We inspect quay walls, outfalls and wrecks for port and water authorities, and we train pilots for the same work. We need a yellow torpedo-shaped underwater vehicle that one pilot steers from the surface.

1. Volume is 20 a year. It is a middle-priced product: cost matters, but a lost vehicle costs more.
2. It works to 200 m deep, in sea and fresh water, sealed to IP68.
3. It makes 2.5 m/s ahead in still water. It must also stop, hold its depth and turn on the spot.
4. It carries its own 25.2 V supply and runs 0.8 hours at its full power of 820 W.
5. The pilot gets live pictures at up to 800 m. The link must not hold the vehicle back.
6. The main camera looks 60° up and down and 25° to each side while the vehicle stays level. It must work in the dark, and its picture must show the size of objects 0.5 to 2 m away.
7. The pilot must also find objects ahead in water too murky for a camera.
8. If power fails, the vehicle rises by itself. Changing between sea and fresh water must not require opening the hull.
9. A person beside it can cut all drives with one pull, without tools. Charging must not require opening the hull.
10. It weighs at most 50 kg with its stand. It is recovered on a single hook with a 10 mm shackle, and may see a 2 g snatch.
11. On its stand, it fits a transit case of 1,550 x 300 x 420 mm clear inside. It must not roll on the stand.
12. Two people service it in an ordinary workshop. The tail and the wet units come off without opening the dry hull.

# The design

**What the numbers ask for**

At 200 m the sea presses with 1,025 x 9.81 x 200 = 2.0 MPa. On a 212 mm seal bore that is 71 kN, which pushes the hull's sections together. The joint screws therefore only locate the parts and hold them in handling and on the hook.

At 2.5 m/s a slim 230 mm body with a drag coefficient of 0.4 to 0.6 meets 3,203 Pa x 0.0415 m² x 0.4 to 0.6 = 53 to 80 N. An open frame 300 mm square, with a coefficient near 1, meets 288 N. The torpedo wins on battery alone.

**A link that stays still in the water**

A 5 mm copper tether, 800 m long and towed at 2.5 m/s, has 12.6 m² of skin. With a friction coefficient of 0.004 it drags with 160 N, twice the hull's own drag. Instead the vehicle pays out optical fibre from a pack in its tail, and the fibre lies still behind it. Fibre is spent by distance travelled: a run out to 800 m and back takes 2 x 800 = 1,600 m, and 1,000 m would reach only 500 m out. The pack therefore holds 2,000 m of 0.25 mm fibre. Laid square, this fills 0.25² x 2,000,000 = 125,000 mm³ of the 146,000 between the pack's wall and its bore. The price is a new pack after long runs. An acetal tube carries the fibre out past the propellers, and the guide's mouth has a 5 mm radius so that the fibre can leave sideways.

**Steering with four propellers and a tunnel**

One propeller with fins cannot turn a stopped vehicle, so four stern thrusters steer by differences in thrust. They are canted 6°. At the propellers their axes lie 70 mm from the hull's axis, so the 90 mm discs reach 115 mm and stay inside the guard ring's 124 mm. Parallel axes at 95 mm would reach 140 mm. The cant also carries each thrust line about 97 mm to the side of the centre of gravity. At an estimated 43 N each, two ahead and two astern turn the vehicle with 4 x 43 x 0.097 = 17 N m. The guard's grid takes some 9 N from each that runs ahead and 2 N from each astern, which leaves (4 x 43 - 22) x 0.097 = about 14.5 N m.

Vertical thrusters on the flanks would exceed the case's 300 mm width. One 80 mm propeller therefore runs in a vertical tunnel of 82 mm bore. Gaps of 20 mm in its grilles would let fingers reach the blades, so the slats stand 8 mm apart and leave 73% of each mouth open. With about 50 W reaching the water I expect some 25 N, against 30 with the wider gaps. It cannot move the vehicle sideways.

**A dry hull with a flooded tail**

The hull is a 230 x 10 tube of 6061-T6. Its hoop stress is 2.0 x 115 / 10 = 23 MPa. One recess near the stern thins the wall to 4 mm and saves 1.1 kg. Stress there is 58 MPa, against a yield near 276.

The tunnel's liner is welded through the whole wall. I estimate 70 MPa at the worst spot, against 110 as welded. A 5 mm wall would double that and fail. Welding comes first; seal bores and lands are turned afterwards, so distortion is cut away.

Each hull joint has a 214 mm land for its screws and a 212 mm bore behind it for two O-rings. The 3.53 mm cord passes the land free and is squeezed 21% only in the bore, so screw holes never cut it.

Behind the bulkhead the tail floods. Its shell is printed in PA12 and carries no depth pressure. Foam floats fill the space between the thrusters.

**Seeing 60° off the axis**

From air, a flat window shows nothing in water beyond 49°. A dome does. This one is cast acrylic, 224 mm outside and 10 mm thick, at 2.0 x 112 / 20 = 11 MPa. It stands on an aluminium ring, locked by a nylon cord.

The gimbal's axes cross at the dome's centre, so the camera head keeps 10 mm from the dome at every angle. At full tilt it passes the dome's ring with about 2 mm. Range is ±70° in tilt and ±30° in pan. If the whole 1.1 kg gimbal sat 50 mm ahead of the tilt axis, it would need 0.54 N m. The servo gives 0.75 N m through a 2:1 belt. Pan needs most at full tilt and full pan, about 0.6 x 9.81 x 0.05 x sin 70° x sin 30° = 0.14 N m, and has 0.4.

Two 2 W lamps tilt with the camera, each turned 60° outward. Two lasers are toed in so that, after refraction, their dots should lie 50 to 55 mm apart. A scanning sonar on the nose covers murky water.

**Thrusters without a shaft seal**

A rubbing seal would have to hold 2.0 MPa on an 8 mm shaft at 4,000 rpm. Ring magnets turn the shaft through a fixed titanium can instead. The can's 0.8 mm wall bears 2.0 x 13.2 / 0.8 = 33 MPa and stands in a 2 mm magnetic gap. The coupling should slip at 1.8 N m, three times the motor's 0.6 N m peak. The shaft runs in water-lubricated phenolic bushes.

At 3 m/s I expect 29 N from each propeller at 4,000 rpm, 115 N in all, with motors rated at 0.4 N m.

**Energy**

Two packs hold 2 x 14 Ah x 25.2 V = 706 Wh. At 820 W that lasts 0.86 hours; one pack would last 0.43. Four stern motors at 168 W on the shaft and 85% efficiency draw 790 W, and electronics about 30 W. Running the tunnel at full power as well brings the draw to about 950 W and the time to 0.74 hours.

**Floating level in two waters**

A neutral vehicle of about 42 litres gains 1.05 kg of lift in sea water. Eight belly weights of 118 g, 0.94 kg in all, come off for fresh water from outside. Each stack lies inside a printed skid that takes the landing. Twelve steel plates in the nose, about 0.33 kg each, balance the stern once.

**Twenty a year**

No piece repays a mould. Pressure parts are turned and milled; the racks' channels are laser-cut and bent from 2 mm 5052. Hood, tail, thruster carrier, skids and cradles are powder-printed in PA12, which allows lofted skins and pockets in one piece. Motors, servos, sonar, cameras, packs, drivers and wet connectors are bought.

**Leads, assembly and service**

Battery and charging leads run along the port side of the tunnel. Signals and the small supply for the electronics run along the starboard side. Loops let the dome and the rear rack be drawn out with leads connected. Wet plugs on the bulkhead free the tail while the hull stays shut.

The order is: weld and finish the hull, fit the joint ring and tunnel thruster, slide in the front rack, then the rear rack with the bulkhead. The plugs are mated while the tail stands off, and then it slides on. Nose and dome follow, the closed hull is tested under vacuum, and the hood and belly weights come last.

**Lift and stop**

A 316 eye at the stern takes the 10 mm shackle. The vehicle hangs nose down: 407 N at a 30 mm lever bends the 14 mm shank at 45 MPa, or 91 in a 2 g snatch, against a yield of 205.

One pull draws a magnet key, a reed switch opens, and all supply relays drop.

**Check against the brief**

1. Volume: met, with no moulds. Price: not costed.
2. Depth and IP68: to be tested. Stresses in tube and dome have margin, and the weld has less. The flat 16 mm bulkhead may have the least: freely supported, it bears 1.25 x 2.0 x (103 / 16)² = 104 MPa, about doubled at its socket holes, against 276. That peak has to be worked out before release.
3. Speed: to be tested. The guard's grid takes about 4 x 11 = 44 of the 115 N expected, and the 71 N left meet a drag of 53 to 80. At 80 they are 9 N short, so the grid must take less or the propellers give more. Finger-proof guards may take more. Stopping, hover and turning: to be tested.
4. Endurance: to be tested. On paper it is 0.86 hours at 820 W, and the 7% in hand must cover the packs' losses at 16 A each. With all five drives flat out it falls to about 0.74, which misses 0.8, so the controller must cap the total at 820 W. No such cap is shown yet.
5. Range: met on paper, out and back. Of 2,000 m of fibre the run takes 1,600 and leaves 400 for detours. Behind the pack the fibre bends over the square edge of the float's 40 mm hole. This must be rounded to at least 5 mm, like the guide's mouth. Whether so thin a fibre survives that edge, and quay walls and wrecks: to be tested.
6. View: met at ±70° and ±30°, against 60° and 25°. Light in the dark: to be tested, because the dome's lamps look outward. Laser scale: to be tested in a tank, because the beams cross in air.
7. Murky water: to be tested. The camera tower, cap and key shade the lower part of the sonar's head.
8. Change of water: met from outside. Rising without power: missed, since neutral trim leaves it hanging. Ballast must come out of the nose and foam go into the tail, until the vehicle floats up level in either water. How much, and where the foam finds room, has to be worked out from weighed parts, since trim rests on estimated masses. The tunnel must then hold it down.
9. Stop: met. A pull of about 10 N takes the magnet's 3 mT off a reed that closes at 1 mT. Charging: met, through a socket under a cap.
10. Mass: about 42.5 kg with cradles, to be weighed. Lift: the post's shank bears 91 MPa in the snatch; the whole path through nut, bulkhead and joints is to be proof-tested. First the post's 7.8 mm thread relief has to be worked out, since the nut's 12 N m alone puts about 6 kN, or 126 MPa, on it.
11. Case: met, at 1,390 x 260 x 369 mm in 1,550 x 300 x 420. The skids lie in channels of two cradles and stop the roll.
12. Service: missed in part. The tail, all thrusters, the pilot's camera and its lamp come off with the hull shut. Sonar, transponder and depth sensor do not, because their leads run straight into the hull. They must move onto wet plugs outside it, like the camera; room for these has to be worked out. Work by two people in an ordinary workshop: to be tried, at about 21 kg each to lift.

Two more weak spots remain. The guard's grid covers the propellers only from astern. Hands reach the blades from the side, and fingers through its 30 mm gaps, so safety at the stern is missed. A screen must close the sides, and every gap must stop a finger. More flat bars would cost too much thrust. In a jet of about 4 m/s the present ones, over 14% of a propeller's disc, take some 8,200 Pa x 0.00636 m² x 0.14 x 1.5 = 11 N of its 29 N. With 8 mm gaps they would cover 29% and take 23 N. Slimmer bars and the shape of the screen have to be worked out and tried. Connector heights are usual ones and must be checked before ordering, because the motor plugs clear the fibre pack by only about 5 mm.

**Open blades and neutral trim**

Finger-proof guards at the stern, light trim and the three wet plugs are not yet in the model that follows. All three hold up its release, and so do the open sums for the bulkhead and the post.

design.py (build123d, millimetres) builds the pieces and their assembly, and ends with product, the parts list, where each made piece names the folder of its shop programs. Its other words: bodies: what moves as one, the first standing still; joins: how the copies of a body hold; joints: a tree, each at 0 in the pose drawn; couples: gears, screws, belts and cables; cables: drawn only; order: each copy with the way it comes from, and how far; show: about six seconds of the product at work; yearly: how many are made in a year; spec: the ratings, loads, sizes and flows of such a product; drives: what moves each axis; tools: tool points with their payload; balances: it walks, flies, swims or balances. Part 1 of 5:

FILE: design.py
"""Gluptak underwater inspection vehicle: camera dome, sensor hood, tunnel thruster and four stern thrusters, on its cradles.

Vehicle frame: origin at the dome's centre, y aft, x to port, z up. Angles round the hull count from the top toward port.
"""

import functools
import math
from bisect import bisect
from collections import namedtuple
from itertools import accumulate

from build123d import *


# Stations and outside
AXIS_Z = 190
NOSE_R, HULL_R = 112, 115
NOSE_Y, HULL_Y, TUNNEL_Y, STERN_Y, TAIL_Y, GUARD_Y = 4, 172, 482, 827, 1100, 1138
EDGE_BREAK = 0.4  # on the milled edges that a hand meets

# Dome: it stands on its ring's face, seals on an O-ring and is locked by a nylon cord that is fed in from inside
DOME_WALL, DOME_LIP, DOME_PLAY = 10, 14, 0.3  # depth and cold close this play, sun opens it by 0.2: the O-ring's squeeze stays within 16 to 29%
DOME_SEAT_R, DOME_GROOVE_Y = NOSE_R - DOME_WALL, -6.8
LOCK_D, LOCK_W, LOCK_Y, LOCK_R = 3, 3.2, -10.4, DOME_SEAT_R - DOME_PLAY / 2

# Hull joints: screws and keys lie in a 214 land, which the O-rings pass free; these are squeezed 21% only in the 212 bore behind it
LAND_R, LAND_L, SEAL_R, SPIGOT_PLAY, SPIGOT_L, RING_BORE_R = 107, 17.5, 106, 0.05, 38, 94
SPIGOT_R, PISTON_R = LAND_R - SPIGOT_PLAY, SEAL_R - SPIGOT_PLAY
CORD, GROOVE_DEPTH, GROOVE_W = 3.53, 2.8, 4.8
GROOVE_R, DOME_GROOVE_R = SEAL_R - GROOVE_DEPTH, DOME_SEAT_R - GROOVE_DEPTH
GROOVES_FROM_TIP = (3.5, 11)
LEAD_IN, LEAD_RISE, TIP_L = 3, 1, 2
SCREW_FROM_SEAM, SCREW_SUNK = 10, 0.3
DOME_SCREW_ANGLES = [45 * k for k in range(8)]
JOINT_SCREW_ANGLES = [22.5 + 45 * k for k in range(8)]
PRY_W, PRY_DEPTH, NOSE_PRY_ANGLES, LIP_PRY_ANGLES = 16, 3, (-12, 168), (90, 270)  # two levers open a joint; the test vacuum draws it shut
DOME_RING_END, JOINT_RING_Y = NOSE_Y + SPIGOT_L, HULL_Y - SPIGOT_L
YOKE_FLANGE_R, YOKE_FLANGE_Y = 88, 30
NOSE_BORE_R, NOSE_CONE_L, HULL_BORE_R = 99, 12, 105
RECESS_R, RECESS_RAMP, RECESS_Y = 111, 10, (690, 800)  # lightens the stern; elsewhere the 230 x 10 tube keeps its wall
COLLAR_R, COLLAR_T, COLLAR_PLAY = 109.5, 3, 0.1  # the joint ring has a spigot each way, and between them a collar that is sunk in the hull's end
RING_SEAM = HULL_Y + COLLAR_T
JOINT_RING_END = RING_SEAM + SPIGOT_L
RING_SCREW_ANGLES = (-30, 0, 30, 155, 205)  # under the hood and under the belly; they fit one way only, and so clock the ring
LIP_R, LIP_END = 111, STERN_Y + 20
BULKHEAD_Y, BULKHEAD_T, BULKHEAD_FLANGE, SKIRT_BORE_R = LIP_END - SPIGOT_L, 16, 4, 99
KEY_W, KEY_L, KEY_T, KEY_CORNER = 10, 17, 4, 3
KEY_ANGLE, DOME_KEY_ANGLE = 50, 202.5  # the dome's key lies underneath

# Camera gimbal
TILT_RANGE, PAN_RANGE = 70, 30
FACE_Y, FACE_T, HEAD_R, HEAD_BORE_R = -78, 8, 49, 41
BARREL_R, BARREL_BORE_R, SHOULDER_Y, BARREL_END = 33, 26, -46, 14  # barrel
FACE_SCREW_R, LASER_X, LASER_D, LASER_L, LENS_D = 44.5, 27, 12, 24, 14
LASER_TOE = 5.1  # the dome and the water turn each beam out by as much: from 0.5 to 2 m the dots lie 50 to 55 apart
CAMERA_W, CAMERA_L, CAMERA_EAR = 28, 44, 20
FRAME_X, FRAME_Z, FRAME_Y, FRAME_BAR, FRAME_CORNER = 68, 46, 10, 8, 6
ARM_X, ARM_T, ARM_BOSS_R, ARM_NECK, ARM_TAIL, ARM_END = 69.5, 8, 11, 9, 12, 102
LUG_X, LUG_Z, LUG_W, LUG_T = 89.5, 23, 9, 8
STOP_Z = 36  # the stop pins meet the arm 3 degrees past the travel
BEARING_BORE, BEARING_D, BEARING_W, BEARING_RELIEF = 6, 13, 5, 11  # 686 ball bearing
BEARING_SEAT = BEARING_D - 0.01  # N7
SERVO_L, SERVO_W, SERVO_OFFSET, SERVO_TOP, SERVO_BELOW, SERVO_TAB, SERVO_HOLES = 30, 13, 8, 7, 22, 2.5, 36
SERVO_SHAFT_D, SERVO_SHAFT_END, FLAT = 5, 22, 0.5
SERVO_PLAY, DOWEL_GRIP = 0.35, 0.02  # the servo slides that far each way to tension the belt; dowel holes are reamed that much under
PULLEY_X, PULLEY_W, BELT_W, BELT_CENTRES, WHEEL_TEETH, PINION_TEETH = 78.5, 8, 6, 69.7, 40, 20  # GT2 belt, 200 long
PINION_HUB_R, PINION_HUB_L = 8, 6
HEAD_BOARD_W, HEAD_BOARD_Y, HEAD_BOARD_SCREW_X, SPACER_L = 68, (-42, 18), 26, 6
LED_D, LED_T, LED_Z, LED_ANGLE = 20, 1.6, -28, 60  # a lamp each side of the camera looks that far outward
WING_X, WING_L, WING_T, WING_BEND, WING_SCREW_Z = 84, 27, 2, 2, 6  # its bracket leads the heat into the frame
# The head's lead passes beside the tilt axis, from a clip on the frame's top bar to a clip on the starboard arm's tail; at full tilt it bends on five diameters
LEAD_D, LEAD_X, LEAD_BEND, LEAD_NOTCH, LEAD_LOOP_Y = 4, -50.5, 30, (12, 5), 116
LEAD_SAG = 4  # its slack for looking right down
CLIP_R, CLIP_W, CLIP_T, CLIP_OFFSET, ARM_CLIP_Y = 3, 8, 2, 8, 97
CLIP_SPACER_L = ARM_X + LEAD_X - CLIP_R

# Trim: plates low in the nose and floats in the tail level the vehicle once; lead weights under the hull suit it to the water
TRIM_R, TRIM_T, TRIM_PLATES, TRIM_TOP, TRIM_NOTCH = 97.5, 6, 12, -29, (45, -55)
TRIM_STUD_R, TRIM_STUD_ANGLES, TRIM_STUD_L, TRIM_STUD_IN = 92, (125, 160, 200, 235), 95, 7.5  # the studs take up to 13 plates
FLOAT_STEP, FLOAT_END, FLOAT_HOLE_R, FLOAT_NOTCH, FRONT_FLOAT_T, FRONT_FLOAT_R = 972, 1066, 20, 20, 25, (66, 106)
WEIGHT_L, WEIGHT_W, WEIGHT_T, WEIGHTS, WEIGHT_FLAT = 90, 44, 3, 4, 0.4  # four at each place in the sea, none in fresh water; an anode covers each stack
WEIGHT_Y, WEIGHT_STUD_Y, WEIGHT_STUD_L, WEIGHT_STUD_IN = (288, 630), (-20, 20), 27, 5
SKID_L, SKID_W, SKID_H, SKID_RAMP, SKID_VENT = 170, 64, 24, 32, 30  # a skid round each stack takes the landing, and the studs end 2.4 short of its sole
SKID_SCREW_Y, SKID_SCREW_ANGLE, SKID_FLOOR = 54, 7, 7.5

# Hood and what it covers
SONAR_AT, SONAR_R, SONAR_SEAT_Z, SONAR_SPLIT_Z, SONAR_TOP = (12, 62), 24, 108, 158, 179
SONAR_COLLAR = (30, 161, 4)  # the hood rises round the sonar: radius, top, rounding
NECK_AT, NECK_SEAT_Z, NECK_TOP, CAP_R, CAP_T = (0, 112), 110, 164, 22, 7
PORTS = {"pilot camera": (-30, 112), "lamp": (-30, 90), "depth": (-30, 68), "vacuum": (30, 112), "relief": (30, 90)}
PORT_SEAT_Z, PORT_STEM, PORT_HEAD, SOCKET_NOSE, PLUG_L = 104, 12, 8, 6, 14
TOWER_X, TOWER_W, TOWER_Y, TOWER_TOP, TOWER_CORNER = -17, 34, (8, 46), 169, 14
PILOT_Z, LAMP_Z, EYE_D, EYE_L, EYE_STEM = 153, 128, 22, 22, 10
EYE_Y, BRACKET_T, BRACKET_L = TOWER_Y[0] + 3 + EYE_L, 5, 24  # camera and lamp stand on the nose; the hood only covers them
SWITCH_Y, SWITCH_SEAT_Z, SWITCH_TOP, SWITCH_BOSS_R = 165, 148, 172, 10
SWITCH_BOSS_L = 45  # the key's boss and its bore both run right down to the nose
REED_Y = SWITCH_Y - 12  # here the magnet's field runs along the reed: 3 mT, against the 1 mT that closes it
KEY_INSERT = (15, 15)  # diameter and length
COVER_WALL, COVER_FOOT, HOOD_X = 3, 3.5, 80
# Rows: y, half width, bottom, top, fullness, height of the widest line
HOOD = [(10, 48, 50, 160, 3.2, 72), (50, 57, 50, 162, 3, 72), (97, 69, 50, 163, 2.7, 72), (137, 78, 50, 161, 2.3, 72),
        (167, 85, 50, 145, 2.1, 70), (197, 92, 50, 130, 2, 64), (247, 99, 35, 120, 2, 52)]
BLISTER = [(592, 38, 92, 140, 2.5, 104), (640, 38, 92, 143, 2.5, 104), (680, 35, 92, 139, 2.4, 104), (724, 28, 92, 131, 2.4, 104)]
BEACON_Y, BEACON_R, BEACON_H, BEACON_SEAT_Z, BLISTER_SCREW_Y = 650, 19, 23, 113.5, (612, 684)  # transponder
BLISTER_VENT_D, FLOOD_L, FLOOD_TOP, FLOOD_Y = 12, 14, 113, (-22, 22)  # the blister floods at its rim and vents at its crown, over the transponder

# Tunnel thruster
LINER_R, TUNNEL_R, MOUTH_R, MOUTH_Z, GRILLE_SCREW_R = 52, 41, 47.5, 96, 44.5
LINER_WAIST_R, LINER_WAIST = 45, (-58, 76)
WELD_ROOT, BEVEL_W = 2, 10  # a 45 degree bevel round each opening lets the weld fuse the whole wall
GRILLE_BARS, GRILLE_BAR_W, GRILLE_DEPTH, GRILLE_FOOT = (-33, -11, 11, 33), 2, 4, 4
GRILLE_SLATS = range(-35, 36, 10)  # these run fore and aft, 8 apart, and keep fingers from the blades; the bars tie them
CROSS_T, CROSS_TOP, PEDESTAL_T = 3, 28, 5
OUTRUNNER_R, OUTRUNNER_BASE, OUTRUNNER_H, OUTRUNNER_SCREW_R, HUB_SCREW_R = 19, 14, 40, 12, 7
LINER_PORT_ANGLE, LINER_PORT_Z, LINER_PORT_SEAT, TUNNEL_PLUG_ARM = 45, -72, TUNNEL_R + 1, 20  # the motor's socket, in reach from the lower mouth
LINER_PORT_D, LINER_NUT_SEAT, LINER_SPOT_D = 10.2, 48, 26  # the socket is turned until its plug's arm points up, and a nut inside the hull clamps it
TUNNEL_PROP_R, TUNNEL_HUB_R, TUNNEL_HUB_L = 40, 12, 18

TRAY_T, TRAY_BEND, TRAY_X, TRAY_L, TRAY_FLOOR, TRAY_TOP, TRAY_FLANGE = 2, 2, 66, 235, -66, 11.5, 84
TRAY_START, TAB_Y, TAB_W, TAB_H, TAB_RELIEF = 6, 25, 40, 30, 4
EAR = [(TRAY_X - TRAY_T, 2), (104, 2, 3), (104, -10), (93, -48, 3), (TRAY_X - TRAY_T, -48)]
RACK_SCREW_R, RACK_SCREW_ANGLES = 99, (93, 114, -93, -114)
PACK_W, PACK_L, PACK_H, PACK_Y = 61, 200, 70, 130
PAD_W, PAD_L, PAD_T, END_PAD_L = 20, 190, 3, 36
RAIL_X, RAIL_END, RAIL_H, RAIL_PLAY, RAIL_FLARE = 80.5, 300, 24, 0.6, (24, 6)  # two rails take the front rack from the joint ring's mouth
RAIL_SCREW_X, RAIL_SCREW_Z, RAIL_FLANGE_T, RAIL_GUSSET_H = 97, 12, 6, 16
SHOE_Y, SHOE_L, SHOE_SCREW_X = 190, 14, 53  # a shoe on the hull's floor carries the rear rack's free end
FRAME_WINDOW = (46, 24)  # half width, and what stays of the floor at each end
DECK_T, DECK_Y, DECK_L, DECK_SCREW_X, DECK_SCREW_Y = 3, 32, 200, 76, (44, 132, 220)
KEEL_W, KEEL_T, KEEL_L, KEEL_Y, KEEL_SCREWS = 60, 20, 100, 66, (-26, 26)
STANDOFF_L, BOARD_T, BOARD_EDGE = 10, 1.6, 5
MAST_L = 45  # lifts the compass away from the packs and their leads
COMPUTER_HOLES = [(x, y) for x in (-39, 19) for y in (-24.5, 24.5)]  # Raspberry Pi pattern, 58 x 49, for M2.5
# Boards: centre on the deck, width, length
CONTROL_BOARD, COMPUTER, CONVERTER, INERTIAL = ((0, 76), 116, 76), ((0, 150), 85, 56), ((-28, 208), 64, 36), ((28, 208), 44, 30)
GRABBER, POWER_BOARD = ((60, 204), 22, 48), ((0, 144), 132, 104)
# Keyed sockets, where each stands on its board. On the head and control boards, two are alike only if their pins carry the same
HEAD_SOCKETS = {"control": (0, 12), "camera": (-19, 11), "pan servo": (19, 11), "port laser": (14, -6), "starboard laser": (-14, -6),
                "port lamp": (25, -34), "starboard lamp": (-25, -34)}
CONTROL_SOCKETS = {"lamp": (-42, -32), "pilot camera": (-30, -32), "key": (-21, -32), "head": (-8, -32), "sonar": (9, -32), "depth": (23, -32), "tilt servo": (35, -32),
                   "nose leak": (45, -32), "supply": (-42, 32), "link": (-24, 32), "converter": (-6, 32), "computer": (8, 32), "video": (24, 32), "inertial": (40, 32),
                   "transponder": (-52, 16), "aft leak": (-52, 2), "middle leak": (-52, -12)}
POWER_SOCKETS = {"port pack": (-44, 43), "starboard pack": (-24, 43), "charge": (20, 43), "supply": (50, 45), "link": (60, 22),
                 **{f"drive {k + 1}": (-50 + 16 * k, -43) for k in range(5)}, **{f"signal {k + 1}": (34 + 9 * (k % 2), -45 + 8 * (k // 2)) for k in range(5)}}
DRIVER_W, DRIVER_L, DRIVER_H, DRIVER_X, DRIVER_Y, TUNNEL_DRIVER = 22, 46, 12, (-45, -15, 15, 45), 58, (42, 214)

# Stern
POD_ANGLES, POD_NAMES = (45, 135, 225, 315), ("Upper port", "Lower port", "Lower starboard", "Upper starboard")
CONE = [(HULL_R, 845), (111, 880), (101, 922), (85, 970), (64, 1018), (42, 1062), (21, TAIL_Y)]
CONE_ROOM = [(LIP_R + 0.2, 853), (106.8, 880), (97, 920), (81, 968), (60, 1016), (38, 1060), (26, 1082)]
POD = [(831, 32, 60, 130, 2, 96), (890, 35, 52, 131, 2, 94), (932, 37, 40, 131, (1.9, 2.6), 89), (1005, 33, 30, 131, (1.8, 2.8), 82),
       (1042, 24, 32, 130.5, (1.7, 2.6), 81), (1068, 14, 52, 130, (1.8, 2.3), 90), (1084, 9, 92, 130, 2, 112), (TAIL_Y, 6.5, 116.5, 130, 2, 123)]
FINGER_R, FINGER_OFF, POD_BLEND = 6, 123.2, 6
GUARD_R, GUARD_ROD, GRID_T, GRID_PITCH, GRID_BAR, GRID_HUB_R, GUARD_SCREW_R = 127, 6, 2, 32, 2.4, 19, 120.5
GRID_BREAK = 0.3  # the bars' edges are chamfered on both faces
TUBE_L, TUBE_R, TUBE_END_R, GUIDE_L, GUIDE_R = 143, 20.5, 12, 35, 8
GUIDE_BELL = 5  # the guide's mouth is rounded to the least bend radius of G.657.B3 fibre
POST_FOOT_R, POST_FOOT_Z = 9, LIP_R - 0.5  # the post's foot seats on the hull's lip, and the stern shell slides past it
POST_R, POST_T, POST_EYE_D, POST_FLANGE, POST_SEAT_Z, POST_TOP = 11, 8, 11, 4, 115.5, 148
POST_SHANK_D, POST_SHANK_Z, POST_THREAD, POST_END_Z, POST_WASHER_T = 14, 100.5, 10, 84, 2  # its plain shank takes the side load, and a nut inside, at 12 N m, clamps it
VENT_ANGLE, VENT_Y, VENT_D = 16, 853, 16
CARRIER_Y, CARRIER_T, CARRIER_R, CARRIER_SCREW_R, BOSS_W = 878, 8, 104, 98, 14
SEAT_X, SEAT_Y, CHEEK_L, LEAD_SLOT = 33, (-26, 8), 14, 8  # each thruster's seat stands ahead of the carrier's plate; its lead is laid in through the slot
SPOOL_R, SPOOL_L, SPOOL_FLANGE_R, SPOOL_FLANGE_T, SPOOL_SCREW_R = 50, 92, 63, 3, 57
SPOOL_WALL, SPOOL_WELL, SPOOL_BORE_R = 2, 44, 36  # the well ahead of the pack takes the optical plug and its coiled lead
MOTOR_SOCKET_R, STERN_SOCKET_HEAD, STERN_SOCKET_NOSE, PENETRATOR_H = 40, 7, 18, 16
MOTOR_PORT_D, MOTOR_SOCKET_STEM = 14.25, 25  # each motor socket is turned until its plug's boot points round the well, and a nut on the dry side clamps it
MOTOR_PLUG_L, MOTOR_PLUG_ARM, MOTOR_PLUG_ARM_Z, FIBRE_PLUG_L = 38, 35, 29, 75  # mated, the angled pairs stand 45 off the bulkhead and the optical pair 82

# Stern thruster, along its own axis from its front face
CANT, THRUSTER_Y, THRUSTER_OFF = 6, 868, 95
HOUSING_R, HOUSING_WALL, HOUSING_L, STACK_R, THREAD_R = 27, 12, 141, 23, 24
HOUSING_WAIST_R, HOUSING_WAIST = 24.5, (12, 86)
MOTOR_R, MOTOR_L, MOTOR_SHAFT_D, MOTOR_PILOT_R, MOTOR_SCREW_R, ROTOR_R, ROTOR_L = 21, 70, 6, 10, 15, 10, 40
MOUNT_S, MOUNT_T, CUP_S, CUP_HUB, CUP_R, CUP_END = 88, 5, 94, 7, 19.5, 122
OUTER_MAGNET, INNER_MAGNET = (14.5, 16.5, 16), (8, 12.5, 16)  # inside and outside radius, length; the cup's wall behind the outer ring carries all its flux
CAN_S, CAN_END_T, CAN_R, CAN_BORE_R, CAN_FLANGE_S, TAIL_S = 102.5, 2.5, 14, 13.2, 123, 131
CAN_CORD, CAN_GROOVE_R, CAN_GROOVE_S, CAN_GROOVE_W = 1.8, 21.6, 126, 2.4
TAIL_R, TAIL_NOSE_S, TAIL_CONE_S, TAIL_END, SWING_S = 10, 127, 165, 219, 213
THREAD_S = 134.5  # a set screw in the housing locks the tail, on a plain land ahead of its thread
FLUSH_R, FLUSH_D, FLUSH_MOUTH_D = 10.5, 3, 4  # four passages in the tail flood, vent and drain the can, at whatever angle the tail seats
BUSH_R, BUSH_L, BUSH_FLANGE_R, BUSH_FLANGE_T = 6, 12, 9, 2
SHAFT_R, SHAFT_S, COLLAR_S, PIN_S, SHAFT_STEP, SHAFT_END = 4, 106, 122, 226.5, 243, 257
PROP_S, PROP_R, HUB_R, HUB_L, BLADES = 223, 45, 10, 26, 3
PROP_PITCH, TUNNEL_PITCH = 60, 40  # the stern's are pitched for 3 m/s at 4000 rpm, the tunnel's for hovering
BLADE = [(0.16, 13, 4), (0.3, 17, 3.6), (0.45, 27, 3), (0.6, 34, 2.5), (0.75, 35, 2.1), (0.88, 27, 1.7), (0.96, 16, 1.4), (0.995, 6, 1.2)]  # share of the radius, chord, thickness
BLADE_EDGE_R = 0.45
PROP_ANGLES, PROP_HANDS = (15, 50, 80, 0), (-1, 1, -1, 1)  # like hands lie diagonally, so that torques cancel ahead, in yaw and in pitch
THRUSTER_SCREW_X, THRUSTER_PORT_Y, THRUSTER_PAD = 18, -10, 8
LIMITER_D, LIMITER_FLANGE_D, LIMITER_FLANGE_T = 7, 12, 2  # the thruster's screws clamp steel sleeves, not the plastic
ZINC_AT, ZINC_R, ZINC_L = (16, -14), 6, 14  # the anode has a screw of its own, and sits on the housing's bare face

# Cradles
CRADLE_W, CRADLE_L, CRADLE_H, CRADLE_TAPER, CRADLE_WALL, CRADLE_Y = 200, 136, 88, 15, 4, (250, 645)
STERN_CRADLE_Y, STERN_CRADLE_L, STERN_CRADLE_FLAT, STERN_CRADLE_END_H = 780, 235, 62, 59
HANDHOLD = (64, 20, 32)  # length, height, centre above the floor
CHANNEL_W, CHANNEL_Z = SKID_W + 6, AXIS_Z - HULL_R - SKID_H - 2

PITCH = {2: 0.4, 2.5: 0.45, 3: 0.5, 4: 0.7, 5: 0.8, 8: 1.25, 10: 1.5, 12: 1.75, 20: 2.5}
X, Y, Z = Vector(1, 0, 0), Vector(0, 1, 0), Vector(0, 0, 1)
ACROSS = Plane(origin=(0, 0, 0), x_dir=X, z_dir=-Y)  # sketch x and z
ON_BASE = (Align.CENTER, Align.CENTER, Align.MIN)


# ---------------------------------------------------------------- Features that many pieces share

Turned = namedtuple("Turned", "outer inner grooves", defaults=((),))  # (radius, place[, chamfer]) along the axis; grooves: (root radius, start, width)
Drilled = namedtuple("Drilled", "at along d depth tap thread pitch sink ream", defaults=(0, 0, 0, 0, 0))
Notch = namedtuple("Notch", "rim way angle width depth")  # in the rim at that y; way: along y, into the metal


def radial(angle):
    return Vector(math.sin(math.radians(angle)), 0, math.cos(math.radians(angle)))


def round_hull(r, y, angle):
    return radial(angle) * r + Y * y


def round_z(r, angle, z=0.0):
    return Vector(r * math.cos(math.radians(angle)), r * math.sin(math.radians(angle)), z)


def facing(at, way):
    """A place whose z points that way."""
    return Plane(origin=at, z_dir=way).location


def plain(at, along, d, depth, sink=0):
    return Drilled(Vector(at), Vector(along), d, depth, sink=sink)


def reamed(at, along, d, depth):
    return Drilled(Vector(at), Vector(along), round(d - 0.21, 1), depth, ream=d)


def tapped(at, along, m, thread, pitch=0, through=False):
    """A blind hole is drilled 1.5 pitches and a little past its thread."""
    pitch = pitch or PITCH[m]
    return Drilled(Vector(at), Vector(along), round(m - pitch + 0.01, 1), thread if through else round(thread + 1.5 * pitch + 0.1, 1), m, thread, pitch)


def rod(at, along, r, length):
    return Solid.make_cylinder(r, length, Plane(origin=at, z_dir=along))


def drill(holes):
    """Takes these holes out of the piece that is being built. Each starts 0.5 clear of its face."""
    bores = [rod(h.at - h.along * 0.5, h.along, (h.ream or h.d) / 2, h.depth + 0.5) for h in holes]
    threads = [rod(h.at - h.along * 0.5, h.along, h.tap / 2, h.thread + 0.5) for h in holes if h.tap]
    sinks = [facing(h.at - h.along * 0.5, h.along) * Rot(0, 0, 30) * Solid.make_cone(h.sink / 2 + 0.5, 0.5, h.sink / 2) for h in holes if h.sink]
    for cuts in filter(None, (bores, threads, sinks)):
        add(cuts, mode=Mode.SUBTRACT)


def outline(points, plane=Plane.XY):
    """A face through (u, v) or (u, v, corner radius)."""
    face = Face(Wire.make_polygon([p[:2] for p in points]))
    for u, v, *radius in points:
        if radius:
            face = face.fillet_2d(radius[0], [face.vertices().sort_by_distance((u, v, 0))[0]])
    return plane * face


def rectangle(u0, u1, v0, v1, radius=0):
    return [(u, v, radius) if radius else (u, v) for u, v in ((u0, v0), (u1, v0), (u1, v1), (u0, v1))]


def mirrored(half):
    """An outline that is symmetric about u = 0, from its half on the + side."""
    return [*half, *((-p[0], *p[1:]) for p in reversed(half))]


def contour(profile):
    """The outer and the inner line of a turned piece, with their chamfers."""
    ring = [*profile.outer, *reversed(profile.inner)]
    corners = []
    for before, p, after in zip(ring[-1:] + ring, ring, ring[1:] + ring):
        cut = [tuple(a + (b - a) * p[2] / math.dist(p[:2], q[:2]) for a, b in zip(p[:2], q)) for q in (before, after)] if len(p) > 2 else [p]
        corners.append(cut)
    count = len(profile.outer)
    return sum(corners[:count], []), sum(corners[count:], [])[::-1]


def turn(profile, axis=Axis.Z):
    """Revolves a profile into the piece that is being built, and cuts its grooves."""
    plane = Plane.XZ if axis == Axis.Z else Plane.XY
    outer, inner = contour(profile)
    revolve(outline(outer + inner[::-1], plane), axis=axis)
    for root, start, width in profile.grooves:
        revolve(outline(rectangle(root, root + 10, start, start + width), plane), axis=axis, mode=Mode.SUBTRACT)


def dip(r, to, start, end, ramp):
    """The corners of a shallow recess from radius r to another, with sloping ends."""
    return [(r, start), (to, start + ramp), (to, end - ramp), (r, end)]


def notch_outline(n, height, more=0):
    """A notch's outline at that height over the hull's axis, that much larger all round."""
    edge = rectangle(-n.width / 2 - more, n.width / 2 + more, *sorted((n.rim - (8 + more) * n.way, n.rim + (n.depth + more) * n.way)), KEY_CORNER + more)
    return Rot(0, n.angle, 0) * outline(edge, Plane.XY.offset(height))


def cut_notches(notches):
    for n in notches:
        extrude(notch_outline(n, RING_BORE_R - 4), 25, dir=radial(n.angle), mode=Mode.SUBTRACT)


def solid(z0, z1):
    return [(0, z0), (0, z1)]


# ---------------------------------------------------------------- Lofted skins

def section(y, half, z0, z1, n, mid):
    """The outline across the hull at y. n: 2 an ellipse, 3 full; (above, below) the widest line."""
    edges = []
    for high, power in zip((z1 - mid, z0 - mid), n):
        turns = [k * math.pi / 400 for k in range(401)]
        rise = [abs(math.sin(t)) ** (2 / power) if 0 < k < 400 else 0 for k, t in enumerate(turns)]
        fine = [Vector(half * math.copysign(abs(math.cos(t)) ** (2 / power), math.cos(t)), y, mid + high * r) for t, r in zip(turns, rise)]
        run = [0, *accumulate((b - a).length for a, b in zip(fine, fine[1:]))]
        spots = [(bisect(run, s := run[-1] * k / 12) - 1, s) for k in range(1, 12)]
        points = [fine[0], *(fine[i] + (fine[i + 1] - fine[i]) * ((s - run[i]) / (run[i + 1] - run[i])) for i, s in spots), fine[-1]]
        ways = [Vector(0, 0, way * high).normalized() * (run[-1] / 12) for way in (1, -1)]
        edges.append(Edge.make_spline(points, ways, parameters=list(range(13)), scale=False))
    return Wire(edges)


def rounded(row, depth, how):
    """Rows that close an end over depth, as a "dome" or as an upright "barrel"."""
    y, half, z0, z1, n, mid = row
    out = []
    for f in (0.12, 0.2, 0.3, 0.4, 0.5, 0.6, 0.7, 0.8, 0.87, 0.93, 0.97, 0.99, 1):
        tall = f if how == "dome" else 1 - (1 - f) ** 4 * 0.4
        out.append((y + depth * (1 - math.sqrt(1 - f * f)), half * f, mid + (z0 - mid) * tall, mid + (z1 - mid) * tall, n, mid))
    return out


def even(rows):
    """Rows at even steps, on curves that pass through the given ones and never overshoot them."""
    flat = [(*r[:4], *(r[4] if isinstance(r[4], tuple) else (r[4], r[4])), r[5]) for r in rows]
    steps = [math.hypot(b[0] - a[0], max(abs(v - u) for u, v in zip(a[1:4], b[1:4]))) for a, b in zip(flat, flat[1:])]
    rates = [[(v - u) / h for u, v in zip(a, b)] for a, b, h in zip(flat, flat[1:], steps)]
    slopes = [rates[0], *([2 * p * q / (p + q) if p * q > 0 else 0 for p, q in zip(a, b)] for a, b in zip(rates, rates[1:])), rates[-1]]
    out, count = [], min(max(round(sum(steps) / 12), 20), 36)
    for i in range(count):
        s, k = i * sum(steps) / (count - 1), 0
        while k < len(steps) - 1 and s > steps[k]:
            s, k = s - steps[k], k + 1
        t, h = s / steps[k], steps[k]
        r = [(1 + 2 * t) * (1 - t) ** 2 * a + t * (1 - t) ** 2 * h * p + t * t * (3 - 2 * t) * b + t * t * (t - 1) * h * q
             for a, b, p, q in zip(flat[k], flat[k + 1], slopes[k], slopes[k + 1])]
        out.append((*r[:4], (r[4], r[5]), r[6]))
    return out


def skin(rows, wall=0.0, start=None, end=None):
    """A smooth solid through the rows, or with a wall the room inside it. start, end: (depth, how) rounds that end."""
    rows = [(y, half - wall, z0 + wall, z1 - wall, n, mid) for y, half, z0, z1, n, mid in rows]
    for way, how in ((1, start), (-1, end)):
        first, *rest = rows[::way]
        first = (first[0] + way * wall, *first[1:])
        rows = ((rounded(first, way * (how[0] - wall), how[1]) if how else [first]) + rest)[::way]
    return Solid.make_loft([section(*r) for r in even(rows)])


# ---------------------------------------------------------------- Dome and nose

def joint_holes(y, angles, r, m=5):
    """Countersunk clearance holes in a lip of outside radius r."""
    return [plain(round_hull(r, y, a), -radial(a), m + 0.5, r - LAND_R + 1, sink=round(2.24 * m + 2 * SCREW_SUNK, 2)) for a in angles]


def spigot_holes(y, angles):
    return [tapped(round_hull(SPIGOT_R, y, a), -radial(a), 5, 8.6) for a in angles]


def rack_holes(y):
    return [tapped(round_hull(RACK_SCREW_R, y, a), Y, 4, 9.2) for a in RACK_SCREW_ANGLES]


def spigot(seam, way):
    """A spigot's corners, in the order of y: the land for the screws, then the smaller part that carries the O-rings."""
    steps = ((SPIGOT_R, 0), (SPIGOT_R, LAND_L - 0.5), (PISTON_R, LAND_L + 0.5), (PISTON_R, SPIGOT_L - TIP_L), (PISTON_R - LEAD_RISE, SPIGOT_L))
    return [(r, seam + way * depth) for r, depth in steps][::way]


def spigot_grooves(seam, way):
    return [(GROOVE_R, seam + way * (SPIGOT_L - d - GROOVE_W / 2) - GROOVE_W / 2, GROOVE_W) for d in GROOVES_FROM_TIP]


def mouth(seam, way):
    """The corners of the bore that takes a spigot, with an 18 degree lead-in to the land and another to the seal bore."""
    steps = ((LAND_R + LEAD_RISE, 0), (LAND_R, LEAD_IN), (LAND_R, LAND_L), (SEAL_R, LAND_L + LEAD_IN))
    return [(r, seam + way * depth) for r, depth in steps][::way]


def pry_slots(rim, way, angles):
    return [Notch(rim, way, a, PRY_W, PRY_DEPTH) for a in angles]


DOME_SEAT = [(DOME_SEAT_R + 0.8, 0), (DOME_SEAT_R, -2.5), (DOME_SEAT_R, -DOME_LIP - 0.5)]
DOME_LOCK = (LOCK_R + LOCK_W / 2, LOCK_Y - LOCK_W / 2, LOCK_W)


def make_dome():
    root, start, width = DOME_LOCK
    with BuildPart() as dome:
        Sphere(NOSE_R, rotation=(90, 0, 0))
        split(bisect_by=ACROSS)
        revolve(outline([(0, 0), *DOME_SEAT, (0, DOME_SEAT[-1][1])]), axis=Axis.Y, mode=Mode.SUBTRACT)
        Sphere(NOSE_R - DOME_WALL, rotation=(90, 0, 0), mode=Mode.SUBTRACT)
        revolve(outline(rectangle(root - width, root, start, start + width)), axis=Axis.Y, mode=Mode.SUBTRACT)
    return dome.part


DOME_RING = Turned(
    [(DOME_SEAT_R - DOME_PLAY, -DOME_LIP, 0.8), (DOME_SEAT_R - DOME_PLAY, 0), (NOSE_R, 0), (NOSE_R, NOSE_Y, 0.3), *spigot(NOSE_Y, 1)],
    [(RING_BORE_R, -DOME_LIP, 3), (RING_BORE_R, YOKE_FLANGE_Y), (YOKE_FLANGE_R, YOKE_FLANGE_Y, 0.5), (YOKE_FLANGE_R, DOME_RING_END, 0.5)],
    [*spigot_grooves(NOSE_Y, 1), (DOME_GROOVE_R, DOME_GROOVE_Y, GROOVE_W), (LOCK_R - LOCK_W / 2, *DOME_LOCK[1:])])
KEY_SEATS = [(round_hull(SPIGOT_R, y, a), a) for y, a in ((HULL_Y - KEY_L / 2, KEY_ANGLE), (NOSE_Y + KEY_L / 2, DOME_KEY_ANGLE))]
KEY_SEAT_HOLES = [tapped(at, -radial(a), 3, 7) for at, a in KEY_SEATS]
DOME_RING_RADIAL = spigot_holes(NOSE_Y + SCREW_FROM_SEAM, DOME_SCREW_ANGLES) + KEY_SEAT_HOLES[1:]
DOME_RING_AXIAL = [tapped((i * LUG_X, DOME_RING_END, k * LUG_Z), -Y, 4, 9.2) for i in (1, -1) for k in (1, -1)]
DOME_RING_TRIM_HOLES = [tapped(round_hull(TRIM_STUD_R, DOME_RING_END, a), -Y, 5, TRIM_STUD_IN + 1.2) for a in TRIM_STUD_ANGLES]
LOCK_NOTCH = Notch(-DOME_LIP, 1, 180, 16, DOME_LIP + LOCK_Y + LOCK_W / 2)  # the cord is fed in and drawn out here


def make_dome_ring():
    with BuildPart() as ring:
        turn(DOME_RING, Axis.Y)
        cut_notches([LOCK_NOTCH])
        drill(DOME_RING_RADIAL + DOME_RING_AXIAL + DOME_RING_TRIM_HOLES)
    return ring.part


def make_trim_plate():
    half, floor = TRIM_NOTCH
    with BuildPart() as plate:
        with BuildSketch():
            Circle(TRIM_R)
            add(outline(mirrored([(TRIM_R, -TRIM_R - 1), (TRIM_R, TRIM_TOP), (half, TRIM_TOP, 5), (half, floor, 6)])), mode=Mode.INTERSECT)
        extrude(amount=TRIM_T)
        drill([plain((h.at.X, h.at.Z, 0), Z, 5.5, TRIM_T) for h in DOME_RING_TRIM_HOLES])
    return plate.part


NOSE = Turned(
    [(NOSE_R, NOSE_Y, 0.3), (NOSE_R, HULL_Y, 0.3)],
    [*mouth(NOSE_Y, 1), (SEAL_R, DOME_RING_END + 1), (NOSE_BORE_R, DOME_RING_END + 1 + NOSE_CONE_L),
     (NOSE_BORE_R, JOINT_RING_Y - 6, 0.5), (SEAL_R, JOINT_RING_Y - 6), *mouth(HULL_Y, -1)])
NOSE_JOINT_HOLES = joint_holes(NOSE_Y + SCREW_FROM_SEAM, DOME_SCREW_ANGLES, NOSE_R) + joint_holes(HULL_Y - SCREW_FROM_SEAM, JOINT_SCREW_ANGLES, NOSE_R)
NOSE_HOOD_HOLES = [tapped(round_hull(NOSE_R, 80, a), -radial(a), 3, 5.3) for a in (25, -25)]
NOSE_BRACKET_HOLES = [tapped(round_hull(NOSE_R, EYE_Y + BRACKET_L - 5, a), -radial(a), 3, 5.3) for a in (-7.5, -12.5)]
# Spot faces: diameter, and the tapped port under it
NOSE_PORTS = [(30, tapped((*SONAR_AT, SONAR_SEAT_Z), -Z, 14, 12, 1.5, True)), (34, tapped((*NECK_AT, NECK_SEAT_Z), -Z, 24, 13, 1.5, True)),
              *((21, tapped((*p, PORT_SEAT_Z), -Z, 10, 13, through=True)) for p in PORTS.values())]
NOSE_NOTCHES = [[Notch(rim, way, angle, KEY_W + 0.3, KEY_L + 0.3), *pry_slots(rim, way, NOSE_PRY_ANGLES)] for rim, way, angle in ((HULL_Y, -1, KEY_ANGLE), (NOSE_Y, 1, DOME_KEY_ANGLE))]


def flare_foot(n):
    """The height at which the chamfer round a notch's outer edge begins."""
    return math.sqrt(NOSE_R ** 2 - (n.width / 2) ** 2) - EDGE_BREAK


def make_nose_shell():
    with BuildPart() as shell:
        turn(NOSE, Axis.Y)
        for d, port in NOSE_PORTS:
            add(rod(port.at, Z, d / 2, 10), mode=Mode.SUBTRACT)
        cut_notches(sum(NOSE_NOTCHES, []))
        for n in sum(NOSE_NOTCHES, []):
            loft([notch_outline(n, flare_foot(n) + more, more) for more in (-0.5, 2)], ruled=True, mode=Mode.SUBTRACT)
        drill(NOSE_JOINT_HOLES + NOSE_HOOD_HOLES + NOSE_BRACKET_HOLES + [port for _, port in NOSE_PORTS])
    return shell.part


KEY_HOLE = plain((0, 0, KEY_T), -Z, 3.4, KEY_T, sink=6.9)


def make_index_key():
    with BuildPart() as key:
        extrude(outline(rectangle(-KEY_W / 2, KEY_W / 2, -KEY_L / 2, KEY_L / 2 - 0.2, KEY_CORNER)), KEY_T, dir=Z)
        drill([KEY_HOLE])
    return key.part


JOINT_RING = Turned([*spigot(HULL_Y, -1), (COLLAR_R - COLLAR_PLAY, HULL_Y), (COLLAR_R - COLLAR_PLAY, RING_SEAM), *spigot(RING_SEAM, 1)],
                    [(RING_BORE_R, JOINT_RING_Y, 0.8), (RING_BORE_R, JOINT_RING_END, 0.5)], spigot_grooves(HULL_Y, -1) + spigot_grooves(RING_SEAM, 1))
RING_SCREW_Y = RING_SEAM + SCREW_FROM_SEAM
RAIL_Z = TRAY_TOP + (DECK_T + RAIL_PLAY - TRAY_T) / 2
RAIL_HOLES = [tapped((i * RAIL_SCREW_X, JOINT_RING_END, RAIL_Z + k * RAIL_SCREW_Z), -Y, 3, 7) for i in (1, -1) for k in (1, -1)]
JOINT_RING_RADIAL = spigot_holes(HULL_Y - SCREW_FROM_SEAM, JOINT_SCREW_ANGLES) + KEY_SEAT_HOLES[:1] + spigot_holes(RING_SCREW_Y, RING_SCREW_ANGLES)
JOINT_RING_AXIAL = rack_holes(JOINT_RING_Y)


def make_joint_ring():
    with BuildPart() as ring:
        turn(JOINT_RING, Axis.Y)
        drill(JOINT_RING_RADIAL + JOINT_RING_AXIAL + RAIL_HOLES)
    return ring.part


# ---------------------------------------------------------------- Camera gimbal

def servo_window(u):
    """The opening that a servo's case passes through, for an output at u."""
    return rectangle(u + SERVO_OFFSET - SERVO_L / 2 - SERVO_PLAY, u + SERVO_OFFSET + SERVO_L / 2 + SERVO_PLAY, -SERVO_W / 2 - 0.3, SERVO_W / 2 + 0.3, 2.2)


SERVO_SCREWS = [SERVO_OFFSET + side * SERVO_HOLES / 2 for side in (-1, 1)]
FOOT_Y, FOOT_Z = DOME_RING_END + LUG_T, LUG_Z + LUG_W / 2
ARM_SIDE = [(-ARM_BOSS_R, ARM_BOSS_R, ARM_BOSS_R - 0.5), (6, ARM_BOSS_R, 8), (20, ARM_NECK, 8), (DOME_RING_END, ARM_NECK, 5.5), (DOME_RING_END, FOOT_Z),
            (FOOT_Y, FOOT_Z), (FOOT_Y, ARM_TAIL, 5.5), (ARM_END, ARM_TAIL, 4)]
ARM_OUTLINE = ARM_SIDE + [(p[0], -p[1], *p[2:]) for p in reversed(ARM_SIDE)]
ARM_LUGS = [rectangle(DOME_RING_END, FOOT_Y, k * LUG_Z - LUG_W / 2, k * LUG_Z + LUG_W / 2) for k in (1, -1)]
ARM_SERVO_HOLES = [tapped((ARM_X, BELT_CENTRES + u, 0), X, 2.5, ARM_T, through=True) for u in SERVO_SCREWS]
ARM_LUG_HOLES = [plain((LUG_X, FOOT_Y, k * LUG_Z), -Y, 4.5, LUG_T) for k in (1, -1)]
ARM_CLIP_HOLE = tapped((ARM_X, ARM_CLIP_Y, CLIP_OFFSET), X, 3, ARM_T, through=True)


def make_yoke_arm():
    with BuildPart() as arm:
        side = Plane.YZ.offset(ARM_X)
        extrude(outline(ARM_OUTLINE, side), ARM_T, dir=X)
        for lug in ARM_LUGS:
            extrude(outline(lug, side), LUG_X + LUG_W / 2 - ARM_X, dir=X)
        extrude(outline(servo_window(BELT_CENTRES), side), ARM_T, dir=X, mode=Mode.SUBTRACT)
        drill([plain((ARM_X, 0, 0), X, BEARING_SEAT, BEARING_W, sink=BEARING_D + 0.6), plain((ARM_X, 0, 0), X, BEARING_RELIEF, ARM_T)])
        drill([*ARM_SERVO_HOLES, *ARM_LUG_HOLES, ARM_CLIP_HOLE])
    return arm.part


FRAME_OUTSIDE = rectangle(-FRAME_X, FRAME_X, -FRAME_Z, FRAME_Z, FRAME_CORNER)
FRAME_INSIDE = rectangle(FRAME_BAR - FRAME_X, FRAME_X - FRAME_BAR, FRAME_BAR - FRAME_Z, FRAME_Z - FRAME_BAR, FRAME_CORNER + 1)
FRAME_TRUNNION_HOLES = [reamed((i * FRAME_X, 0, 0), -i * X, BEARING_BORE, FRAME_BAR) for i in (1, -1)]
FRAME_SET_HOLES = [tapped((i * (FRAME_X - FRAME_BAR / 2), FRAME_Y, 0), -Y, 3, 8, through=True) for i in (1, -1)]
FRAME_STOP_HOLES = [reamed((-FRAME_X, 0, k * STOP_Z), X, 3 - DOWEL_GRIP, 6.5) for k in (1, -1)]
FRAME_BOARD_HOLES = [tapped((i * HEAD_BOARD_SCREW_X, 0, FRAME_Z), -Z, 3, FRAME_BAR, through=True) for i in (1, -1)]
FRAME_SERVO_HOLES = [tapped((u, 0, -FRAME_Z), Z, 2.5, FRAME_BAR, through=True) for u in SERVO_SCREWS]
FRAME_LAMP_HOLES = [tapped((i * (FRAME_X - FRAME_BAR / 2), -FRAME_Y, LED_Z + k * WING_SCREW_Z), Y, 3, 5) for i in (1, -1) for k in (1, -1)]
FRAME_CLIP_HOLE = tapped((LEAD_X + CLIP_OFFSET, -FRAME_Y, FRAME_Z - FRAME_BAR / 2), Y, 3, 5)
FRAME_NOTCH = rectangle(LEAD_X - LEAD_NOTCH[0] / 2, LEAD_X + LEAD_NOTCH[0] / 2, FRAME_Y - LEAD_NOTCH[1], FRAME_Y + 1)  # at full tilt, the bars clear the lead here


def make_tilt_frame():
    with BuildPart() as frame:
        extrude(outline(FRAME_OUTSIDE, ACROSS), FRAME_Y, both=True)
        extrude(outline(FRAME_INSIDE, ACROSS), FRAME_Y, both=True, mode=Mode.SUBTRACT)
        extrude(outline(servo_window(0), Plane.XY.offset(-FRAME_Z)), FRAME_BAR, dir=Z, mode=Mode.SUBTRACT)
        extrude(outline(FRAME_NOTCH), FRAME_Z, both=True, mode=Mode.SUBTRACT)
        drill([plain((0, 0, FRAME_Z), -Z, BEARING_SEAT, BEARING_W, sink=BEARING_D + 0.6), plain((0, 0, FRAME_Z), -Z, BEARING_RELIEF, FRAME_BAR)])
        drill(FRAME_TRUNNION_HOLES + FRAME_SET_HOLES + FRAME_STOP_HOLES + FRAME_BOARD_HOLES + FRAME_SERVO_HOLES + FRAME_LAMP_HOLES + [FRAME_CLIP_HOLE])
    return frame.part


WING_FOOT, WING_END_R = FRAME_X - FRAME_BAR - 1, LED_D / 2 - 0.5
WING = Plane(origin=(WING_X, 0, 0), x_dir=radial(LED_ANGLE - 90), z_dir=radial(LED_ANGLE))  # the lamp's seat
WING_HOLES = [plain((FRAME_X - FRAME_BAR / 2, k * WING_SCREW_Z, 0), Z, 3.4, WING_T) for k in (1, -1)]


def make_lamp_bracket():
    """A strip that lies on the tilt frame's front and folds back to carry a lamp."""
    tip, inner_tip = (WING.from_local_coords((WING_L, 0, z)) for z in (0, -WING_T))
    fold = WING_X - WING_T / math.tan(math.radians(LED_ANGLE / 2))
    side = [(WING_FOOT, 0), (WING_X, 0, WING_BEND + WING_T), (tip.X, tip.Z), (inner_tip.X, inner_tip.Z), (fold, WING_T, WING_BEND), (WING_FOOT, WING_T)]
    with BuildPart() as bracket:
        extrude(outline(side, ACROSS), LED_D / 2, both=True)
        fillet(bracket.edges().filter_by(Axis((0, 0, 0), WING.z_dir)), WING_END_R)
        drill(WING_HOLES)
    return bracket.part


JOURNAL_R, TRUNNION_IN, TRUNNION_END = BEARING_BORE / 2, FRAME_X - FRAME_BAR + 0.5, PULLEY_X + PULLEY_W
TRUNNION = Turned([(JOURNAL_R - 0.01, TRUNNION_IN, 0.4), (JOURNAL_R - 0.01, FRAME_X), (4, FRAME_X), (4, ARM_X), (JOURNAL_R - 0.01, ARM_X), (JOURNAL_R - 0.01, TRUNNION_END, 0.4)],
                  solid(TRUNNION_IN, TRUNNION_END))
TRUNNION_FLATS = [(TRUNNION_IN, FRAME_X - 1.5), (PULLEY_X + 1, TRUNNION_END)]


def make_trunnion():
    with BuildPart() as pin:
        turn(TRUNNION)
        for z0, z1 in TRUNNION_FLATS:
            extrude(outline(rectangle(-4, 4, JOURNAL_R - FLAT, 4), Plane.XY.offset(z0)), z1 - z0, dir=Z, mode=Mode.SUBTRACT)
    return pin.part


PAN_PIN_FOOT, PAN_BEARING_Z = BARREL_BORE_R + 0.3, FRAME_Z - BEARING_W
PAN_PIN = Turned([(JOURNAL_R, PAN_PIN_FOOT, 0.4), (JOURNAL_R, BARREL_R), (4, BARREL_R), (4, PAN_BEARING_Z), (JOURNAL_R - 0.01, PAN_BEARING_Z), (JOURNAL_R - 0.01, FRAME_Z, 0.4)],
                 solid(PAN_PIN_FOOT, FRAME_Z))

def make_pan_pin():
    """It is pressed into the barrel through the frame's empty seat; then the bearing slides onto its journal"""
    with BuildPart() as pin:
        turn(PAN_PIN)
    return pin.part


HEAD_Y, SHOULDER_L = FACE_Y + FACE_T, HEAD_R - BARREL_R
BARREL = Turned([(HEAD_R, HEAD_Y, 0.3), (HEAD_R, SHOULDER_Y), (BARREL_R, SHOULDER_Y + SHOULDER_L), (BARREL_R, BARREL_END, 0.5)],
                [(HEAD_BORE_R, HEAD_Y, 0.5), (HEAD_BORE_R, SHOULDER_Y - 2), (BARREL_BORE_R, SHOULDER_Y + 13), (BARREL_BORE_R, BARREL_END, 1)])
FACE_SCREW_ANGLES = (50, 130, 230, 310)
BARREL_FACE_HOLES = [tapped(round_hull(FACE_SCREW_R, HEAD_Y, a), Y, 3, 7) for a in FACE_SCREW_ANGLES]
BARREL_PIVOT_HOLES = [reamed((0, 0, BARREL_R), -Z, SERVO_SHAFT_D + 0.02, 2 * BARREL_R + 1), reamed((0, 0, BARREL_R), -Z, BEARING_BORE - DOWEL_GRIP, 8)]
BARREL_SET_HOLE = tapped((0, BARREL_END, -(BARREL_R + BARREL_BORE_R) / 2), -Y, 3, BARREL_END - 1.5, through=True)


def make_camera_barrel():
    with BuildPart() as barrel:
        turn(BARREL, Axis.Y)
        drill([*BARREL_FACE_HOLES, BARREL_PIVOT_HOLES[0]])
        drill([BARREL_PIVOT_HOLES[1], BARREL_SET_HOLE])
    return barrel.part


CAMERA_Y = HEAD_Y + 2
FACE = Turned([(HEAD_R, FACE_Y, 2), (HEAD_R, HEAD_Y, 0.3), (HEAD_BORE_R - 0.05, HEAD_Y), (HEAD_BORE_R - 0.05, CAMERA_Y, 0.4)], solid(FACE_Y, CAMERA_Y))
FACE_SCREW_HOLES = [plain(round_hull(FACE_SCREW_R, FACE_Y, a), Y, 3.4, FACE_T) for a in FACE_SCREW_ANGLES]
FACE_LENS_HOLE = plain((0, FACE_Y, 0), Y, LENS_D + 0.5, FACE_T + 2)
LASER_AXES = [Axis((i * LASER_X, FACE_Y, 0), round_z(1, 90 - i * LASER_TOE)) for i in (1, -1)]
FACE_LASER_HOLES = [reamed(a.position - a.direction * 0.6, a.direction, LASER_D + 0.05, FACE_T + 5) for a in LASER_AXES]
FACE_CAMERA_HOLES = [tapped((0, CAMERA_Y, k * CAMERA_EAR), -Y, 3, 6) for k in (1, -1)]


def make_face_plate():
    with BuildPart() as plate:
        turn(FACE, Axis.Y)
        drill([*FACE_SCREW_HOLES, FACE_LENS_HOLE, *FACE_LASER_HOLES, *FACE_CAMERA_HOLES])
    return plate.part


def board_holes(width, length):
    return [(i * (width / 2 - BOARD_EDGE), k * (length / 2 - BOARD_EDGE)) for i in (1, -1) for k in (1, -1)]


def circuit_board(edge, holes, d=3.2):
    with BuildPart() as board:
        extrude(outline(edge), BOARD_T, dir=Z)
        drill([plain((*p, 0), Z, d, BOARD_T) for p in holes])
    return board.part


HEAD_BOARD_EDGE = rectangle(-HEAD_BOARD_W / 2, HEAD_BOARD_W / 2, *HEAD_BOARD_Y, 6)
HEAD_BOARD_HOLES = [(i * HEAD_BOARD_SCREW_X, 0) for i in (1, -1)]


def make_head_board():
    return circuit_board(HEAD_BOARD_EDGE, HEAD_BOARD_HOLES)


# ---------------------------------------------------------------- Hood, blister and their fittings

HULL_HOOD_HOLES = [tapped(round_hull(HULL_R, 228, a), -radial(a), 3, 5.3) for a in (36, -36)]
HULL_BLISTER_HOLES = [tapped((0, y, HULL_R), -Z, 3, 5.3) for y in BLISTER_SCREW_Y]
EYE_PORTS = [plain((TOWER_X, EYE_Y, z), Y, 8.4, BRACKET_T) for z in (PILOT_Z, LAMP_Z)]
SWITCH_PORT = plain((0, SWITCH_Y, SWITCH_SEAT_Z), -Z, KEY_INSERT[0] + 0.2, KEY_INSERT[1])


def cover_screw_holes(holes):
    """Clearance holes with counterbores over the tapped holes in the hull."""
    return [h for p in holes for h in (plain(p.at, -p.along, 3.4, 6), plain(p.at - p.along * (COVER_FOOT + 0.5), -p.along, 6.4, 50))]


def make_eye_bracket():
    """Camera and lamp are turned upright and clamped by their nuts; their leads pass the slots."""
    left, right, top = TOWER_X - EYE_D / 2, TOWER_X + EYE_D / 2, PILOT_Z + 9
    with BuildPart() as bracket:
        add(rod(Y * EYE_Y, Y, NOSE_R + COVER_FOOT + 0.5, BRACKET_L))
        extrude(outline(rectangle(left - 1.5, right - 3, EYE_Y, EYE_Y + BRACKET_L)), top, dir=Z, mode=Mode.INTERSECT)
        extrude(outline([(left, 100), (right, 100), (right, top, 8), (left, top, 8)], ACROSS.offset(-EYE_Y)), BRACKET_T, dir=Y)
        add(rod((0, 0, 0), Y, NOSE_R + 0.05, HULL_Y), mode=Mode.SUBTRACT)
        for h in EYE_PORTS:
            extrude(outline(rectangle(left - 1, TOWER_X, h.at.Z - 2, h.at.Z + 2), ACROSS.offset(-EYE_Y)), BRACKET_T, dir=Y, mode=Mode.SUBTRACT)
        drill(EYE_PORTS)
        drill(cover_screw_holes(NOSE_BRACKET_HOLES))
    return bracket.part


def tower_outline(wall, y):
    half = TOWER_W / 2 - wall
    return outline(rectangle(TOWER_X - half, TOWER_X + half, 90, TOWER_TOP - wall, TOWER_CORNER - wall), ACROSS.offset(-y))


def make_hood():
    with BuildPart() as room:
        add(skin(HOOD[:-1], COVER_WALL, start=(36, "barrel")))
        extrude(outline(rectangle(COVER_WALL - HOOD_X, HOOD_X - COVER_WALL, 0, HULL_Y + 12)), 200, dir=Z, mode=Mode.INTERSECT)
        for h in NOSE_HOOD_HOLES:
            add(rod(h.at + h.along * 5, -h.along, 5.5, 60), mode=Mode.SUBTRACT)
    with BuildPart() as tower:
        extrude(tower_outline(0, TOWER_Y[0]), TOWER_Y[1] - TOWER_Y[0], dir=Y)
        fillet(tower.faces().sort_by(Axis.Y)[0].edges(), 3)
    with BuildPart() as collar:
        add(rod((*SONAR_AT, SONAR_SEAT_Z), Z, SONAR_COLLAR[0], SONAR_COLLAR[1] - SONAR_SEAT_Z))
        fillet(collar.faces().sort_by(Axis.Z)[-1].edges(), SONAR_COLLAR[2])
    with BuildPart() as hood:
        add(skin(HOOD, start=(36, "barrel")))
        extrude(outline(rectangle(-HOOD_X, HOOD_X, 0, HOOD[-1][0] - 1, 8)), 200, dir=Z, mode=Mode.INTERSECT)
        add(tower.part)
        add(collar.part)
        add(room.part, mode=Mode.SUBTRACT)
        extrude(tower_outline(COVER_WALL, TOWER_Y[0] + 2.5), TOWER_Y[1] - TOWER_Y[0] - 5, dir=Y, mode=Mode.SUBTRACT)
        add(rod(SWITCH_PORT.at, -Z, SWITCH_BOSS_R, SWITCH_BOSS_L))
        add(rod((0, 0, 0), Y, NOSE_R + 0.05, HULL_Y), mode=Mode.SUBTRACT)
        add(rod((0, HULL_Y - 0.4, 0), Y, HULL_R + 0.05, 100), mode=Mode.SUBTRACT)
        drill([plain((*SONAR_AT, 100), Z, 2 * SONAR_R + 1.5, 80), plain((*NECK_AT, 100), Z, 2 * CAP_R + 1, 80), plain(SWITCH_PORT.at + Z * 0.5, Z, 2 * SWITCH_BOSS_R + 0.5, 10)])
        drill([SWITCH_PORT, plain(SWITCH_PORT.at, -Z, 12.6, SWITCH_BOSS_L)])
        drill([plain((TOWER_X, TOWER_Y[0], h.at.Z), Y, EYE_D - 1, 3) for h in EYE_PORTS])
        drill(cover_screw_holes(NOSE_HOOD_HOLES + HULL_HOOD_HOLES))
    return hood.part


def make_blister():
    ends = dict(start=(40, "dome"), end=(36, "dome"))
    with BuildPart() as blister:
        add(skin(BLISTER, **ends))
        add(skin(BLISTER, COVER_WALL, **ends).cut(*(rod(h.at - Z * 10, Z, 5.5, 50) for h in HULL_BLISTER_HOLES)), mode=Mode.SUBTRACT)
        add(rod((0, HULL_Y, 0), Y, HULL_R + 0.05, STERN_Y - HULL_Y), mode=Mode.SUBTRACT)
        drill(cover_screw_holes(HULL_BLISTER_HOLES))
        drill([plain((0, BEACON_Y - 2, 130), Z, BLISTER_VENT_D, 20)])
        for y in FLOOD_Y:
            extrude(outline(rectangle(BEACON_Y + y - FLOOD_L / 2, BEACON_Y + y + FLOOD_L / 2, 100, FLOOD_TOP, 2), Plane.YZ), 50, both=True, mode=Mode.SUBTRACT)
    return blister.part


SEAL_WASHER_T = 2
NECK_Z, SOCKET_Z, CAP_THREAD_R, CAP_SEAL_R = NECK_SEAT_Z + SEAL_WASHER_T, NECK_TOP - 34, 14, 12.5
NECK = Turned([(12, NECK_Z - 13, 1), (12, NECK_Z), (17, NECK_Z, 0.3), (17, NECK_TOP, 0.5)],
              [(7.5, NECK_Z - 13, 0.5), (7.5, SOCKET_Z - 10), (8, SOCKET_Z - 10), (8, SOCKET_Z), (CAP_SEAL_R, SOCKET_Z), (CAP_SEAL_R, NECK_TOP - 13),
               (CAP_SEAL_R + 1, NECK_TOP - 11), (CAP_THREAD_R, NECK_TOP - 11), (CAP_THREAD_R, NECK_TOP)],
              [(11, NECK_Z - 3, 3)])
NECK_FLATS, NECK_FLAT_Z = 15.5, (NECK_Z + 4, NECK_Z + 16)


def make_service_neck():
    with BuildPart() as neck:
        turn(NECK)
        for side in (1, -1):
            extrude(outline(rectangle(-20, 20, side * NECK_FLATS, side * 20), Plane.XY.offset(NECK_FLAT_Z[0])), NECK_FLAT_Z[1] - NECK_FLAT_Z[0], dir=Z, mode=Mode.SUBTRACT)
    return neck.part


CAP_GROOVE = (CAP_SEAL_R - 1.4, NECK_TOP - 17.5, CAN_GROOVE_W)
